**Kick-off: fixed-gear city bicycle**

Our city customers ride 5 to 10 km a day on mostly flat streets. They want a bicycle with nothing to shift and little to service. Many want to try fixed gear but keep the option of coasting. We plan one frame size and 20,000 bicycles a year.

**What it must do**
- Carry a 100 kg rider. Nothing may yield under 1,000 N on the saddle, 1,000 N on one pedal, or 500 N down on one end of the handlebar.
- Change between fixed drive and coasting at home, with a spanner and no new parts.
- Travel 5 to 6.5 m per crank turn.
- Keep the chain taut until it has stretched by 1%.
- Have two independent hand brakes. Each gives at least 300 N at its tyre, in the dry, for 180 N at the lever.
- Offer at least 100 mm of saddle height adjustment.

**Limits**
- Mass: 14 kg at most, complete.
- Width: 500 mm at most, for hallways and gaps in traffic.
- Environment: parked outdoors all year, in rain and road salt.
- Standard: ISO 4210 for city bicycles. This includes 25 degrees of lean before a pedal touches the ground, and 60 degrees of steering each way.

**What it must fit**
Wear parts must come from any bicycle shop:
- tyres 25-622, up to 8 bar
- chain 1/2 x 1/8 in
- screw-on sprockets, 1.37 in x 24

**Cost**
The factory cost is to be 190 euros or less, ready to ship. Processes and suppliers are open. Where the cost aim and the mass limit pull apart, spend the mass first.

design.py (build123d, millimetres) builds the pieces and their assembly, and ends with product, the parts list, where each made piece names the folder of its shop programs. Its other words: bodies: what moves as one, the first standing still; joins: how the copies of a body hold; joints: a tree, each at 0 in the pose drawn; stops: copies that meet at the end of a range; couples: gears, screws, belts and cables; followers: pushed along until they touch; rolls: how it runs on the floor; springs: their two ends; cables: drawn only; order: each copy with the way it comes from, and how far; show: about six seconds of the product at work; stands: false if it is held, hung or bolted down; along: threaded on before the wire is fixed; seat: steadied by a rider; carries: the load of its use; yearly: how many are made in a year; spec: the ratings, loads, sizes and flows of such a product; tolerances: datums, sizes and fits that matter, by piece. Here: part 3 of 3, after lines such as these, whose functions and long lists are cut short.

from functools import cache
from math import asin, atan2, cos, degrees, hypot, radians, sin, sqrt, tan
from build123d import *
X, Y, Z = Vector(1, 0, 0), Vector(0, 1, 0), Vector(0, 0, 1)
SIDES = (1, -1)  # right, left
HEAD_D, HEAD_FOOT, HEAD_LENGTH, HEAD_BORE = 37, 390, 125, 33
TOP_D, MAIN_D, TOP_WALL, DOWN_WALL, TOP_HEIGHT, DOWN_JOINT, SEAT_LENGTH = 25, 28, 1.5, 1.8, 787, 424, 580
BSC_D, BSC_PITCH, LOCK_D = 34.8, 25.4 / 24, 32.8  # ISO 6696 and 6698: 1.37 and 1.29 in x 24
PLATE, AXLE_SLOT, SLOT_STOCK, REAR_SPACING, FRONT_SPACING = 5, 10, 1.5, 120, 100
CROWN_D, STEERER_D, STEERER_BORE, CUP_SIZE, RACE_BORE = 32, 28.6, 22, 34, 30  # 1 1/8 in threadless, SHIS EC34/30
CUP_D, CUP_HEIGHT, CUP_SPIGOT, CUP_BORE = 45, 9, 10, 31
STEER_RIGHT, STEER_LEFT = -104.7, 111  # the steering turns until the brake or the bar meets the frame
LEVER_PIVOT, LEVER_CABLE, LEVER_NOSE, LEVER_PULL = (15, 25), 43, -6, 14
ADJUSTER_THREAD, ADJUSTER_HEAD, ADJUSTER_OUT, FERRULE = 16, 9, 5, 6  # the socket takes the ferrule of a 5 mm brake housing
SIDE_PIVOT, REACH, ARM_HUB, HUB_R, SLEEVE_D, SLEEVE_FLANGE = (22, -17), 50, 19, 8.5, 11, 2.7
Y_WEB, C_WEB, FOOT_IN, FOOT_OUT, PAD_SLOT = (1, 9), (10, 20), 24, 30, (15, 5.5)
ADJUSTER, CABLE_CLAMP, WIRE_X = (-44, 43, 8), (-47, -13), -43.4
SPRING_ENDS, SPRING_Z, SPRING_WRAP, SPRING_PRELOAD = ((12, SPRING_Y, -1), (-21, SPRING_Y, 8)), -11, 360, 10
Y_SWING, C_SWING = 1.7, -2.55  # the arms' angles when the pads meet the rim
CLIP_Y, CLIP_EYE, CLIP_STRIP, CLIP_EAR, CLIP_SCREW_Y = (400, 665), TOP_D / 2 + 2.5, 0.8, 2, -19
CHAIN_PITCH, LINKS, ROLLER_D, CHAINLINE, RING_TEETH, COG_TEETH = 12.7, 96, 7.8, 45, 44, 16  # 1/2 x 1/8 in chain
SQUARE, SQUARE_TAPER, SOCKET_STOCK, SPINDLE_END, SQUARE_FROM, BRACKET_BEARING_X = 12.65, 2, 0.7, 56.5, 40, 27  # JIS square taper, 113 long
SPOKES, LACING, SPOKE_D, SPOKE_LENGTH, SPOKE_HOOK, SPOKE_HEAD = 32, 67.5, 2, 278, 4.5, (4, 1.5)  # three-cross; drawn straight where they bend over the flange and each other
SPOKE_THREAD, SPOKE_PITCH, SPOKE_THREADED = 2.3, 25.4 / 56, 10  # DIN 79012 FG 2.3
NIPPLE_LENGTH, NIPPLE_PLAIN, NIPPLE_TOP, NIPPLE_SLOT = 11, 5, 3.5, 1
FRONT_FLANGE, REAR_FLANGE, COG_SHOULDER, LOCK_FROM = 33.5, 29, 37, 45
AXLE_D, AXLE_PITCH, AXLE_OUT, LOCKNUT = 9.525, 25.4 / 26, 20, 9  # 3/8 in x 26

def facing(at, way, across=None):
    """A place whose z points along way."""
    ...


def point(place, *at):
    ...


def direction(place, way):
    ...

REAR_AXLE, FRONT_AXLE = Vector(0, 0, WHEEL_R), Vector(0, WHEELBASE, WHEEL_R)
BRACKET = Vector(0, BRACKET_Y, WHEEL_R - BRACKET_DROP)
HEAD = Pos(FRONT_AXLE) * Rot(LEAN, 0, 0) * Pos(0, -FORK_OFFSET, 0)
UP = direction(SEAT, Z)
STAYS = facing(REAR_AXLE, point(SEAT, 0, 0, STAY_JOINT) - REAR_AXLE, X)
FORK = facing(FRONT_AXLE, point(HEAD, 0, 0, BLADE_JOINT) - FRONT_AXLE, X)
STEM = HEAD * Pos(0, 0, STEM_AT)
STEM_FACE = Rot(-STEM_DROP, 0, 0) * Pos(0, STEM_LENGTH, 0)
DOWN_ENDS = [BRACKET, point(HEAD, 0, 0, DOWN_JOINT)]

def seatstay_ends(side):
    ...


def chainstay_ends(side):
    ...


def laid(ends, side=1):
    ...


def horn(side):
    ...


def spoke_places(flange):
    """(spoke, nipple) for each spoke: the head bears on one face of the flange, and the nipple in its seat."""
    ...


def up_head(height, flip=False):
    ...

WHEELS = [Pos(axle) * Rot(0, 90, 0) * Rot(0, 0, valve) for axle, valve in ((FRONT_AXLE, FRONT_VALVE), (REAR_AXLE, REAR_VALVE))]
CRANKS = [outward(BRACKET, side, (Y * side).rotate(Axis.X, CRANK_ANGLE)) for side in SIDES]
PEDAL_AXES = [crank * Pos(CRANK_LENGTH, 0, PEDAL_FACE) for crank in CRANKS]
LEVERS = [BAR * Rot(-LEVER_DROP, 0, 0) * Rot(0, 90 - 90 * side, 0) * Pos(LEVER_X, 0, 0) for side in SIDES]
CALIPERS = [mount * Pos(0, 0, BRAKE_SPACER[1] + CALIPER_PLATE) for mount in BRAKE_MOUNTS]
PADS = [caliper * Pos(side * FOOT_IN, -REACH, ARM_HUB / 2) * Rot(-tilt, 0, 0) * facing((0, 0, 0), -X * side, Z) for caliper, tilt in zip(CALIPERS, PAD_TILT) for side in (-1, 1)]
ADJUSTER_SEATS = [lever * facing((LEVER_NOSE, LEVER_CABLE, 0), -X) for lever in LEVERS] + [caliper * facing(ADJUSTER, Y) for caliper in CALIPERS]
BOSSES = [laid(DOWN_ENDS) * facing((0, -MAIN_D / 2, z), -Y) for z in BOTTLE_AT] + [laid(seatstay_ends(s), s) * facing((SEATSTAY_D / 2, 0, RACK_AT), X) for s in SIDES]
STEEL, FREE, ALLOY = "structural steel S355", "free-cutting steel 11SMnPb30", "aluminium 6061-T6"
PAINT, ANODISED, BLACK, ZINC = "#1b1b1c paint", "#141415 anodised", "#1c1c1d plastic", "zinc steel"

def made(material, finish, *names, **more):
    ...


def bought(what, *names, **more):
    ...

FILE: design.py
def fastener(what, *names):
    return bought(what, *names, finish="stainless steel")


def each(name, *numbers):
    return [f"{name}-{n}" for n in numbers]


def one(*names, n=1):
    return [f"{name}-{n}" for name in names]


def thread(male, d, pitch, start, end):
    return {"male": male, "d": d, "pitch": pitch, "from": [0, 0, start], "to": [0, 0, end]}


def held(size, *points):
    return {"features": [{"at": at, "size": size} for at in points]}

def put(copies, way=None, travel=40, **more):
    step = {"put": [copies] if isinstance(copies, str) else copies, **more}
    return step if way is None else {**step, "from": Vector(way).normalized(), "travel": travel}


def group(name, steps, way=None, travel=40, **more):
    return [{"group": name, "steps": steps}, put("@" + name, way, travel, **more)]


def out_of(place):
    return direction(place, Z)


def hinge(name, on, place, **more):
    return {"name": name, "type": "hinge", "on": on, "moves": name, "at": place.position, "axis": out_of(place), **more}


def stay_steps(n, side):
    chainstay_way, seatstay_way = (out_of(laid(ends(SIDES[n - 1]))) for ends in (chainstay_ends, seatstay_ends))
    return group(f"{side} stays", [put(f"Track end-{n}"), put(f"Chainstay-{n}", chainstay_way), put(f"{side} seatstay-1", seatstay_way)], BACKWARD)

def wheel_copies(n):
    spokes = range(SPOKES * (n - 1) + 1, SPOKES * n + 1)
    return one("Rim", "Rim sleeve", "Rim tape", "Inner tube", "Tyre", n=n) + each("Hub outer ring", 2 * n - 1, 2 * n) + each("Spoke", *spokes) + each("Nipple", *spokes)


def wheel_steps(n, end, flange):
    right, left, first = 2 * n - 1, 2 * n, SPOKES * (n - 1) + 1
    return [put(f"{end} hub-1"), put(one("Hub outer ring", "Hub inner ring", n=right), X), put(f"{end} axle-1", -X, 160), put(one("Hub outer ring", "Hub inner ring", n=left), -X, 50),
            put(f"Axle locknut-{right}", X), put(f"Axle locknut-{left}", -X), put(each("Spoke", *range(first, first + SPOKES)), in_place="threaded"),
            *group(f"{end} rim", [put(f"Rim-{n}"), put(f"Rim sleeve-{n}", along=f"Rim-{n}")], X, 80),
            *[put(f"Nipple-{first + k}", out_of(WHEELS[n - 1] * nipple), 50) for k, (_, nipple) in enumerate(spoke_places(flange))],
            put(f"Rim tape-{n}", in_place="wound"), put(f"Inner tube-{n}", in_place="opened"), put(f"Tyre-{n}", in_place="opened")]  # tube and tyre are levered over the rim's edge


def caliper_steps(n, end):
    face, up = out_of(CALIPERS[n - 1]), direction(CALIPERS[n - 1], Y)
    steps = [put(f"Caliper bridge-{n}")]
    steps += group(f"{end} Y arm", [put(f"Y arm-{n}"), put(f"Adjuster nut-{n + 2}", up), put(f"Barrel adjuster-{n + 2}", up)], face)
    steps += group(f"{end} C arm", [put(f"C arm-{n}"), put(f"Arm washer-{n + 4}", -face), put(f"Arm screw-{n + 4}", -face)], face)
    steps += [put(each("Pivot sleeve", 2 * n - 1, 2 * n), face), put(f"Pivot washer-{n}", face), put(f"Pivot screw, thread lock-{n}", face), put(f"{end} brake bolt, thread lock-1", face, 80),
              put(f"Brake spring-{n}", -face, 70), put(f"Brake spacer-{n}", -face, 60), put(f"Centring screw, thread lock-{n}", up)]
    for k in (2 * n - 1, 2 * n):
        steps += group(f"pad {k}", [put(f"Pad shoe-{k}"), put(f"Brake pad-{k}", out_of(PADS[k - 1]))], -up)
        steps += [put(f"Arm washer-{k}", -out_of(PADS[k - 1])), put(f"Arm screw-{k}", -out_of(PADS[k - 1]))]
    return group(f"{end} caliper", steps, face, 80) + [put(f"Brake nut-{n}", -face, 12)]


def pedal_steps(n, side):
    out = X * SIDES[n - 1]
    steps = [put(f"Pedal-{n}"), put(f"Pedal bush-{n}", -out), put(f"Pedal seal-{n}", -out), put(f"{side} pedal spindle-1", -out, 100), put(one("Pedal outer ring", "Pedal inner ring", n=n), out),
             *[put(c, out) for c in one("Pedal washer", "Pedal screw, thread lock", "Pedal cap", n=n)],
             put(f"Reflector-{2 * n - 1}", Y * SIDES[n - 1]), put(f"Reflector-{2 * n}", -Y * SIDES[n - 1])]
    return group(f"{side} pedal", steps, out)


def lever_steps(n):
    out, away, up = (direction(LEVERS[n - 1], way) for way in (X, Y, Z))
    steps = [put(f"Lever bracket-{n}"), put(f"Lever blade-{n}", out, 20), put(f"Lever pin-{n}", up), put(f"Adjuster nut-{n}", -out), put(f"Barrel adjuster-{n}", -out)]
    return group(f"lever {n}", steps, away) + [put(f"Lever cap-{n}", -away), put(each("Lever screw", 2 * n - 1, 2 * n), -away)]


FORWARD, BACKWARD = direction(HEAD, Y), (REAR_AXLE - BRACKET).normalized()
STEM_WAY = direction(STEM * STEM_FACE, Y)
BRAKES = (("front", "right lever", "steering", 1), ("rear", "left lever", "frame", 2))


CABLE_RUNS = {"front": [["steering", (-12, 872, 832), (-0.3, -0.1, -1)]],
              "rear": [["frame", (36, 830, 812), (0, -0.6, -1)], ["frame", (0, 772, 762), (-0.8, -1, 0.1)], *[["frame", (-CLIP_EYE, y, TOP_HEIGHT), -Y] for y in CLIP_Y[::-1]],
                       ["frame", (-22, 245, 778), (-0.1, -1, -0.3)]]}


def brake_cables(end, lever, n):
    """The housing between the two adjusters, and the wire in it from the blade to the clamp on the C arm."""
    start, stop, caliper, socket = ADJUSTER_SEATS[n - 1], ADJUSTER_SEATS[n + 1], CALIPERS[n - 1], ADJUSTER_OUT + 3
    down = -direction(caliper, Y)
    housing = [["steering", point(start, 0, 0, socket), out_of(start)], *CABLE_RUNS[end], [f"{end} Y arm", point(stop, 0, 0, socket), down]]
    nipple = [lever, point(LEVERS[n - 1], LEVER_PIVOT[0], LEVER_CABLE, 0), out_of(start)]
    tail = [[f"{end} C arm", point(caliper, x, y, C_WEB[0]), down] for x, y in ((WIRE_X, CABLE_CLAMP[1]), (CABLE_CLAMP[0] - 5, -62))]
    return {"d": 5, "finish": "black plastic", "through": housing}, {"d": 1.6, "finish": "stainless steel", "through": [nipple, *housing, *tail]}


product = {
    "name": "Single-speed city bicycle",
    "yearly": 20000,
    "pieces": {
        **made(STEEL, PAINT, "Head tube", "Top tube", "Down tube", "Seat tube", "Brake bridge", "Chainstay bridge", "Bracket shell", "Steerer",
               "Chainstay", "Right seatstay", "Left seatstay", "Right fork blade", "Left fork blade", "Track end", "Fork end"),
        **made("cold-heading steel C10C", PAINT, "Boss"),
        **made(ALLOY, ANODISED, "Headset cup", "Compression ring", "Headset cover", "Headset spacer", "Top cap", "Stem", "Faceplate", "Handlebar", "Bar sleeve", "Lever bracket", "Lever blade",
               "Lever cap", "Y arm", "C arm", "Pad shoe", "Seat collar", "Seat post", "Post head", "Rail cradle", "Rail jaw", "Rocker washer", "Right crank", "Left crank", "Front hub", "Rear hub", "Rim", "Rim sleeve"),
        **made(FREE, "blackened steel", "Crown race", "Right bracket cup", "Left bracket cup"),
        **made("cold-heading steel C10C", ZINC, "Barrel adjuster", "Axle locknut"),
        **made(FREE, ZINC, "Brake spacer"),
        **made("alloy steel 42CrMo4", "blackened steel", "Spindle", "Right pedal spindle", "Left pedal spindle"),
        **made("bolt steel 23MnB4", ZINC, "Front axle", "Rear axle", "Pivot sleeve"),
        **made(STEEL, ZINC, "Caliper bridge"),
        **made(STEEL, PAINT, "Chainring"),
        **made("alloy steel 42CrMo4", PAINT, "Right saddle rail", "Left saddle rail"),
        **made("sintered steel", ZINC, "Fixed cog", "Lockring", "Bracket lockring"),
        **made("spring steel", ZINC, "Brake spring"),
        **made("TPE", BLACK, "Bar plug", "Pedal cap"),
        **made("PA6-GF30", BLACK, "Pedal", "Saddle shell"),
        **made("rubber EPDM", "black rubber", "Brake pad"),
        **made("foam", "#262628 plastic", "Saddle pad"),
        **fastener("ISO7380 M5x8", "Boss screw", "Pedal screw, thread lock"),
        **fastener("ISO7380 M4x10", "Rail screw, thread lock"),
        **fastener("ISO7380 M5x12", "Arm screw"),
        **bought("ISO7380 M6x30", "Pivot screw, thread lock", finish=ZINC),  # class 10.9
        **fastener("ISO4762 M3x8", "Clip screw"),
        **fastener("ISO4032 M3", "Clip nut"),
        **fastener("ISO4762 M4x16", "Lever screw"),
        **fastener("ISO4762 M5x20", "Clamp screw"),
        **bought("ISO4017 M6x75", "Front brake bolt, thread lock", finish=ZINC),  # class 10.9
        **bought("ISO4017 M6x60", "Rear brake bolt, thread lock", finish=ZINC),  # class 10.9
        **fastener("ISO4762 M8x45", "Saddle screw"),
        **fastener("ISO10642 M6x30", "Top cap screw"),
        **fastener("ISO4026 M4x12", "Centring screw, thread lock"),
        **fastener("ISO4035 M6", "Adjuster nut"),
        **fastener("ISO7040 M6", "Brake nut"),
        **fastener("ISO7089 M5", "Arm washer", "Pedal washer"),
        **fastener("ISO7089 M6", "Pivot washer"),
        **fastener("ISO2338 5x14", "Lever pin"),
        **bought("BEARING 6903-2RS", "Bracket outer ring", "Bracket inner ring", material="steel", finish="steel"),
        **bought("BEARING 6000-2RS", "Hub outer ring", "Hub inner ring", material="steel", finish="steel"),
        **bought("BEARING 688", "Pedal outer ring", "Pedal inner ring"),
        **bought("sealed headset ball bearing 30.2 x 41 x 6.5, 45 degree seats", "Headset outer ring", "Headset inner ring", material="steel", finish="steel"),
        **bought("star nut for a 1 1/8 in steerer, M6", "Star nut", material="spring steel", finish=ZINC, threads=[thread(False, 6, 1, 0, 10)]),
        **bought("crank bolt M8 x 1 x 15, flanged", "Crank bolt", material="steel", finish=ZINC, threads=[thread(True, 8, 1, 0, -15)]),
        **bought("chainring bolt M8 x 0.75 x 10", "Chainring bolt", material="steel", finish="chrome", threads=[thread(True, 8, 0.75, 0, -10)]),
        **bought("chainring sleeve nut M8 x 0.75", "Chainring nut", material="steel", finish="chrome", threads=[thread(False, 8, 0.75, -1.2, 11)]),
        **bought("flanged track nut 3/8 in x 26", "Track nut", material="steel", finish="#5a5652 steel", threads=[thread(False, AXLE_D, AXLE_PITCH, 0, 14)]),
        **bought("spoke 2.0 x 278, thread FG 2.3", "Spoke", material="stainless steel 304", finish="blackened steel", flexible=True,
                 threads=[thread(True, SPOKE_THREAD, SPOKE_PITCH, SPOKE_LENGTH, SPOKE_LENGTH - SPOKE_THREADED)]),
        **bought("spoke nipple 14 mm, thread FG 2.3", "Nipple", material="brass", finish="#2a2a2c nickel", threads=[thread(False, SPOKE_THREAD, SPOKE_PITCH, NIPPLE_PLAIN - NIPPLE_LENGTH, NIPPLE_TOP)]),
        **bought("wrapped bush 12 x 14 x 10, PTFE-lined, ISO 3547", "Pedal bush", material="phosphor bronze", finish="bronze"),
        **bought("lip seal 12 x 16 x 3, NBR", "Pedal seal", material="rubber NBR", finish="black rubber"),
        **bought("snap-in pedal reflector 50 x 8, amber, ISO 6742-2", "Reflector", material="PC", finish="#e07a12 plastic"),
        **bought("freewheel 16 teeth, 1/8 in, 1.37 in x 24", "Freewheel", material="steel", finish="blackened steel", threads=[thread(False, BSC_D, BSC_PITCH, 0, LOCK_FROM - COG_SHOULDER)]),
        **bought("bicycle roller chain 1/2 x 1/8 in, 96 links", "Chain", material="steel", finish="#6a6a70 steel", grams=330),
        **bought("clincher tyre 25-622, 8 bar", "Tyre", material="rubber", finish="#2a2828 rubber", grams=330),
        **bought("inner tube 25-622 with a 60 mm Presta valve", "Inner tube", material="rubber", finish="black rubber", grams=95),
        **bought("self-adhesive cloth rim tape, 22 mm", "Rim tape", material="fabric", finish="black fabric", grams=22),
        **bought("foam handlebar tape, 3 mm as wrapped", "Right bar tape", "Left bar tape", material="foam", finish="#2b2626 rubber", grams=25),
        **bought("top tube cable clip 25 mm", "Cable clip", material="steel", finish=PAINT, flexible=True),
    },
    "bodies": {
        "frame": [],
        "steering": one("Steerer", "Right fork blade", "Left fork blade", "Crown race", "Compression ring", "Headset cover", "Star nut", "Top cap", "Top cap screw", "Stem", "Faceplate", "Handlebar", "Bar sleeve",
                        "Right bar tape", "Left bar tape", "Front axle", "Caliper bridge", "Front brake bolt, thread lock", "Pivot screw, thread lock", "Brake spacer", "Pivot washer", "Brake nut", "Brake spring")
        + [c for n in (1, 2) for c in one("Fork end", "Headset inner ring", "Bar plug", "Lever bracket", "Lever pin", "Lever cap", "Barrel adjuster", "Adjuster nut", "Pivot sleeve",
                                          "Hub inner ring", "Axle locknut", "Track nut", n=n)] + each("Headset spacer", 1, 2, 3) + each("Clamp screw", *range(1, 7)) + each("Lever screw", 1, 2, 3, 4),
        "front wheel": wheel_copies(1) + ["Front hub-1"],
        "rear wheel": wheel_copies(2) + one("Rear hub", "Freewheel", "Fixed cog", "Lockring"),
        "cranks": one("Spindle", "Right crank", "Left crank", "Chainring", "Right pedal spindle", "Left pedal spindle") + each("Chainring nut", *range(1, 6)) + each("Chainring bolt", *range(1, 6))
        + [c for n in (1, 2) for c in one("Bracket inner ring", "Crank bolt", "Pedal inner ring", "Pedal washer", "Pedal screw, thread lock", n=n)],
        **{f"{side} pedal": one("Pedal", "Pedal outer ring", "Pedal bush", "Pedal seal", "Pedal cap", n=n) + each("Reflector", 2 * n - 1, 2 * n) for n, side in ((1, "right"), (2, "left"))},
        **{lever: [f"Lever blade-{n}"] for _, lever, _, n in BRAKES},
        **{f"{end} Y arm": one("Y arm", "Centring screw, thread lock", n=n) + one("Barrel adjuster", "Adjuster nut", n=n + 2) + one("Pad shoe", "Brake pad", "Arm washer", "Arm screw", n=2 * n - 1) for end, _, _, n in BRAKES},
        **{f"{end} C arm": [f"C arm-{n}"] + one("Arm washer", "Arm screw", n=n + 4) + one("Pad shoe", "Brake pad", "Arm washer", "Arm screw", n=2 * n) for end, _, _, n in BRAKES},
    },
    "joins": [
        # TIG welds, all round each end of each tube; their beads are not drawn
        *[[f"{a}-1", f"{b}-1", "weld"] for a, b in (("Seat tube", "Bracket shell"), ("Down tube", "Bracket shell"), ("Down tube", "Seat tube"), ("Down tube", "Head tube"),
                                                   ("Top tube", "Head tube"), ("Top tube", "Seat tube"))],
        *[[a, b, "weld"] for n, side in ((1, "Right"), (2, "Left")) for a, b in (
            (f"Chainstay-{n}", "Bracket shell-1"), (f"Chainstay-{n}", f"Track end-{n}"), (f"Chainstay-{n}", "Chainstay bridge-1"), (f"{side} seatstay-1", "Seat tube-1"),
            (f"{side} seatstay-1", f"Track end-{n}"), (f"{side} seatstay-1", "Brake bridge-1"), (f"{side} fork blade-1", "Steerer-1"), (f"{side} fork blade-1", f"Fork end-{n}"))],
        # the bosses are brazed by torch, not soft-soldered
        *[[f"Boss-{n}", f"{tube_name}-1", "solder"] for n, tube_name in enumerate(("Down tube", "Down tube", "Right seatstay", "Left seatstay"), 1)],
        *[join for n in (1, 2) for join in (
            [f"Headset cup-{n}", "Head tube-1", "press"], [f"Bar plug-{n}", "Handlebar-1", "press"], [f"Lever bracket-{n}", "Handlebar-1", "clamp"], [f"Lever cap-{n}", "Handlebar-1", "clamp"], [f"Lever pin-{n}", f"Lever bracket-{n}", "press"],
            [f"Cable clip-{n}", "Top tube-1", "clamp"], [f"Pedal outer ring-{n}", f"Pedal-{n}", "press"], [f"Pedal cap-{n}", f"Pedal-{n}", "press"],
            [f"Pedal bush-{n}", f"Pedal-{n}", "press"], [f"Pedal seal-{n}", f"Pedal-{n}", "press"], [f"Rim sleeve-{n}", f"Rim-{n}", "glue"], [f"Rim tape-{n}", f"Rim-{n}", "glue"])],
        *[join for n, side in ((1, "Right"), (2, "Left")) for join in (
            [f"{side} bar tape-1", "Handlebar-1", "glue"], [f"Bracket inner ring-{n}", "Spindle-1", "press"], [f"{side} crank-1", "Spindle-1", "press"])],
        *[join for n in range(1, 5) for join in (
            [f"Hub outer ring-{n}", "Front hub-1" if n < 3 else "Rear hub-1", "press"], [f"Brake pad-{n}", f"Pad shoe-{n}", "overmould"], [f"Reflector-{n}", f"Pedal-{(n + 1) // 2}", "snap"])],
        ["Crown race-1", "Steerer-1", "press"], ["Star nut-1", "Steerer-1", "press"], ["Stem-1", "Steerer-1", "clamp"], ["Stem-1", "Bar sleeve-1", "clamp"], ["Faceplate-1", "Bar sleeve-1", "clamp"],
        ["Bar sleeve-1", "Handlebar-1", "glue"],
        ["Seat collar-1", "Seat tube-1", "clamp"], ["Seat post-1", "Seat tube-1", "clamp"], ["Post head-1", "Seat post-1", "glue"], ["Saddle pad-1", "Saddle shell-1", "glue"],
    ],
    # what is set with a tool and then clamped (saddle, bar, pads, barrel adjusters, chain tension) stands as set, with no joint
    "joints": [
        hinge("steering", "frame", up_head(HEAD_FOOT), range=[STEER_RIGHT, STEER_LEFT], holds_by="hand"),
        hinge("front wheel", "steering", WHEELS[0]),
        hinge("rear wheel", "frame", WHEELS[1]),
        hinge("cranks", "frame", CRANKS[0]),
        hinge("right pedal", "cranks", PEDAL_AXES[0]),
        hinge("left pedal", "cranks", PEDAL_AXES[1]),
        # a lever's range ends where the pads meet the rim; beyond it the blade only stretches the brake, and it is free to 42 degrees
        *[joint for end, lever, base, n in BRAKES for joint in (
            hinge(lever, "steering", LEVERS[n - 1] * facing(LEVER_PIVOT, -Z), range=[0, LEVER_PULL], holds_by="hand"),
            hinge(f"{end} Y arm", base, CALIPERS[n - 1], range=[0, Y_SWING]),
            hinge(f"{end} C arm", base, CALIPERS[n - 1] * Pos(SIDE_PIVOT), range=[C_SWING, 0]))],
    ],
    "stops": [{"joint": "steering", "at": STEER_RIGHT, "between": one("Y arm", "Down tube")}, {"joint": "steering", "at": STEER_LEFT, "between": one("Left bar tape", "Top tube")}]
    + [stop for end, lever, _, n in BRAKES for stop in (
        {"joint": lever, "at": 0, "between": one("Lever blade", "Lever bracket", n=n)},
        {"joint": f"{end} Y arm", "at": Y_SWING, "between": [f"Brake pad-{2 * n - 1}", f"Rim-{n}"]},
        {"joint": f"{end} C arm", "at": C_SWING, "between": [f"Brake pad-{2 * n}", f"Rim-{n}"]})],
    "couples": [{"follows": "rear wheel", "drive": "cranks", "ratio": RING_TEETH / COG_TEETH, "between": ["Freewheel-1", "Chainring-1"], "belt": "Chain-1"},
                *[{"follows": f"{end} C arm", "drive": lever, "ratio": C_SWING / LEVER_PULL, "cable": True} for end, lever, _, _ in BRAKES]],
    "followers": [{"joint": f"{end} Y arm", "between": one("Centring screw, thread lock", "C arm", n=n), "toward": -1} for end, _, _, n in BRAKES],
    "springs": [{"copy": f"Brake spring-{n}", "from": [base, point(CALIPERS[n - 1], *SPRING_ENDS[0])], "to": [f"{end} Y arm", point(CALIPERS[n - 1], *SPRING_ENDS[1])]}
                for end, _, base, n in BRAKES],
    "rolls": {"along": Y, "wheels": [["front wheel", "Tyre-1"], ["rear wheel", "Tyre-2"]], "driven_by": "rear wheel"},
    "cables": [cable for end, lever, _, n in BRAKES for cable in brake_cables(end, lever, n)],  # bought, with nipples, ferrules and end caps that are not drawn
    "order": [
        put("Bracket shell-1"), put("Seat tube-1", UP), put("Down tube-1", out_of(laid(DOWN_ENDS))), put("Top tube-1", Y), put("Head tube-1", FORWARD),
        *stay_steps(1, "Right"), *stay_steps(2, "Left"), put("Chainstay bridge-1", BACKWARD, 150), put("Brake bridge-1", -out_of(STAYS), 150),
        *[put(f"Boss-{n}", out_of(place)) for n, place in enumerate(BOSSES, 1)],
        {"group": "fork", "steps": [put("Steerer-1"), put("Right fork blade-1", X), put("Left fork blade-1", -X), put(each("Fork end", 1, 2), -out_of(FORK)),
                                    put("Crown race-1", UP, 240), put(one("Headset outer ring", "Headset inner ring"), UP, 240), put("Star nut-1", UP)]},
        *[put(f"Boss screw-{n}", out_of(place)) for n, place in enumerate(BOSSES, 1)],
        put("Headset cup-1", -UP), put("Headset cup-2", UP), put("@fork", -UP, 260),
        put(one("Headset outer ring", "Headset inner ring", n=2), UP, 100), *[put(c, UP, 100) for c in one("Compression ring", "Headset cover") + each("Headset spacer", 1, 2, 3)],
        *[put(c, UP, 50) for c in one("Stem", "Top cap", "Top cap screw")], put("Clamp screw-1", X), put("Clamp screw-2", -X),
        put("Right bracket cup-1", X),
        *group("spindle", [put("Spindle-1"), put(one("Bracket outer ring", "Bracket inner ring"), X), put(one("Bracket outer ring", "Bracket inner ring", n=2), -X)], -X, 120),
        put("Left bracket cup-1", -X, 50), put("Bracket lockring-1", -X),
        *group("right crank", [put("Right crank-1"), put("Chainring-1", -X), put(each("Chainring nut", *range(1, 6)), -X), put(each("Chainring bolt", *range(1, 6)), X)], X),
        put("Crank bolt-1", X), put("Left crank-1", -X), put("Crank bolt-2", -X), *pedal_steps(1, "Right"), *pedal_steps(2, "Left"),
        *group("front wheel", wheel_steps(1, "Front", FRONT_FLANGE), -out_of(FORK), 120),
        *group("rear wheel", wheel_steps(2, "Rear", REAR_FLANGE) + [put("Freewheel-1", X, 50), put("Fixed cog-1", -X, 50), put("Lockring-1", -X)], -Y, 120),
        put("Chain-1", in_place="threaded"), put(each("Track nut", 1, 3), X), put(each("Track nut", 2, 4), -X),
        *caliper_steps(1, "Front"), *caliper_steps(2, "Rear"),
        *group("bar", [put("Handlebar-1"), put("Bar sleeve-1", along="Handlebar-1"), *lever_steps(1), *lever_steps(2),
                       put(one("Right bar tape", "Left bar tape"), in_place="wound"), put(each("Bar plug", 1, 2), horn(1)[2] - horn(1)[1])], STEM_WAY, 60),
        put("Faceplate-1", STEM_WAY), put(each("Clamp screw", 3, 4, 5, 6), STEM_WAY), put(each("Cable clip", 1, 2), Z), put(each("Clip screw", 1, 2), X), put(each("Clip nut", 1, 2), -X),
        put("Seat collar-1", UP), *group("post", [put("Seat post-1"), put("Post head-1", UP)], UP, 130), put("Clamp screw-7", X), put("Rail cradle-1", Z),
        *group("saddle", [put(one("Right saddle rail", "Left saddle rail")), put("Rail jaw-1", Z), put("Saddle shell-1", Z), put(each("Rail screw, thread lock", 1, 2, 3, 4), Z), put("Saddle pad-1", Z)], Z),
        put("Rocker washer-1", -Z), put("Saddle screw-1", -Z, 50),
    ],
    "show": [{"move": {"cranks": -360, "right pedal": 360, "left pedal": -360}, "seconds": 3, "steady": True},
             {"move": {"steering": 45}, "seconds": 0.8}, {"move": {"steering": 0}, "seconds": 0.8},
             {"move": {"right lever": LEVER_PULL, "left lever": LEVER_PULL}, "seconds": 0.7}, {"move": {"right lever": 0, "left lever": 0}, "seconds": 0.7}],
    "stands": False,  # it has no stand: the rider holds it upright
    "seat": "Saddle pad-1",
    "carries": [{"on": ["Saddle pad-1"], "newtons": 1000}],
    "tolerances": {
        **{f"{end} hub": held("JS6", *[(0, 0, s * (spacing / 2 - LOCKNUT - 4)) for s in SIDES]) for end, spacing in (("Front", FRONT_SPACING), ("Rear", REAR_SPACING))},
        **{f"{side} bracket cup": held("H7", (0, 0, BRACKET_BEARING_X + 3)) for side in ("Right", "Left")},
        "Head tube": held("H7", (0, 0, CUP_SPIGOT / 2), (0, 0, HEAD_LENGTH - CUP_SPIGOT / 2)),
        "Headset cup": held("js7", (CUP_SIZE / 2, 0, -CUP_SPIGOT / 2)),
        "Crown race": held("JS7", (0, 0, 2.5)),
    },
    "spec": {"grams": 12600, "use": "bicycle, outdoor",
             "loads": [{"on": "Pedal-1", "newtons": 1000, "way": -Z}, {"on": "Handlebar-1", "newtons": 500, "way": -Z}, *[{"joint": lever, "newtons": 180} for _, lever, _, _ in BRAKES]]},
}
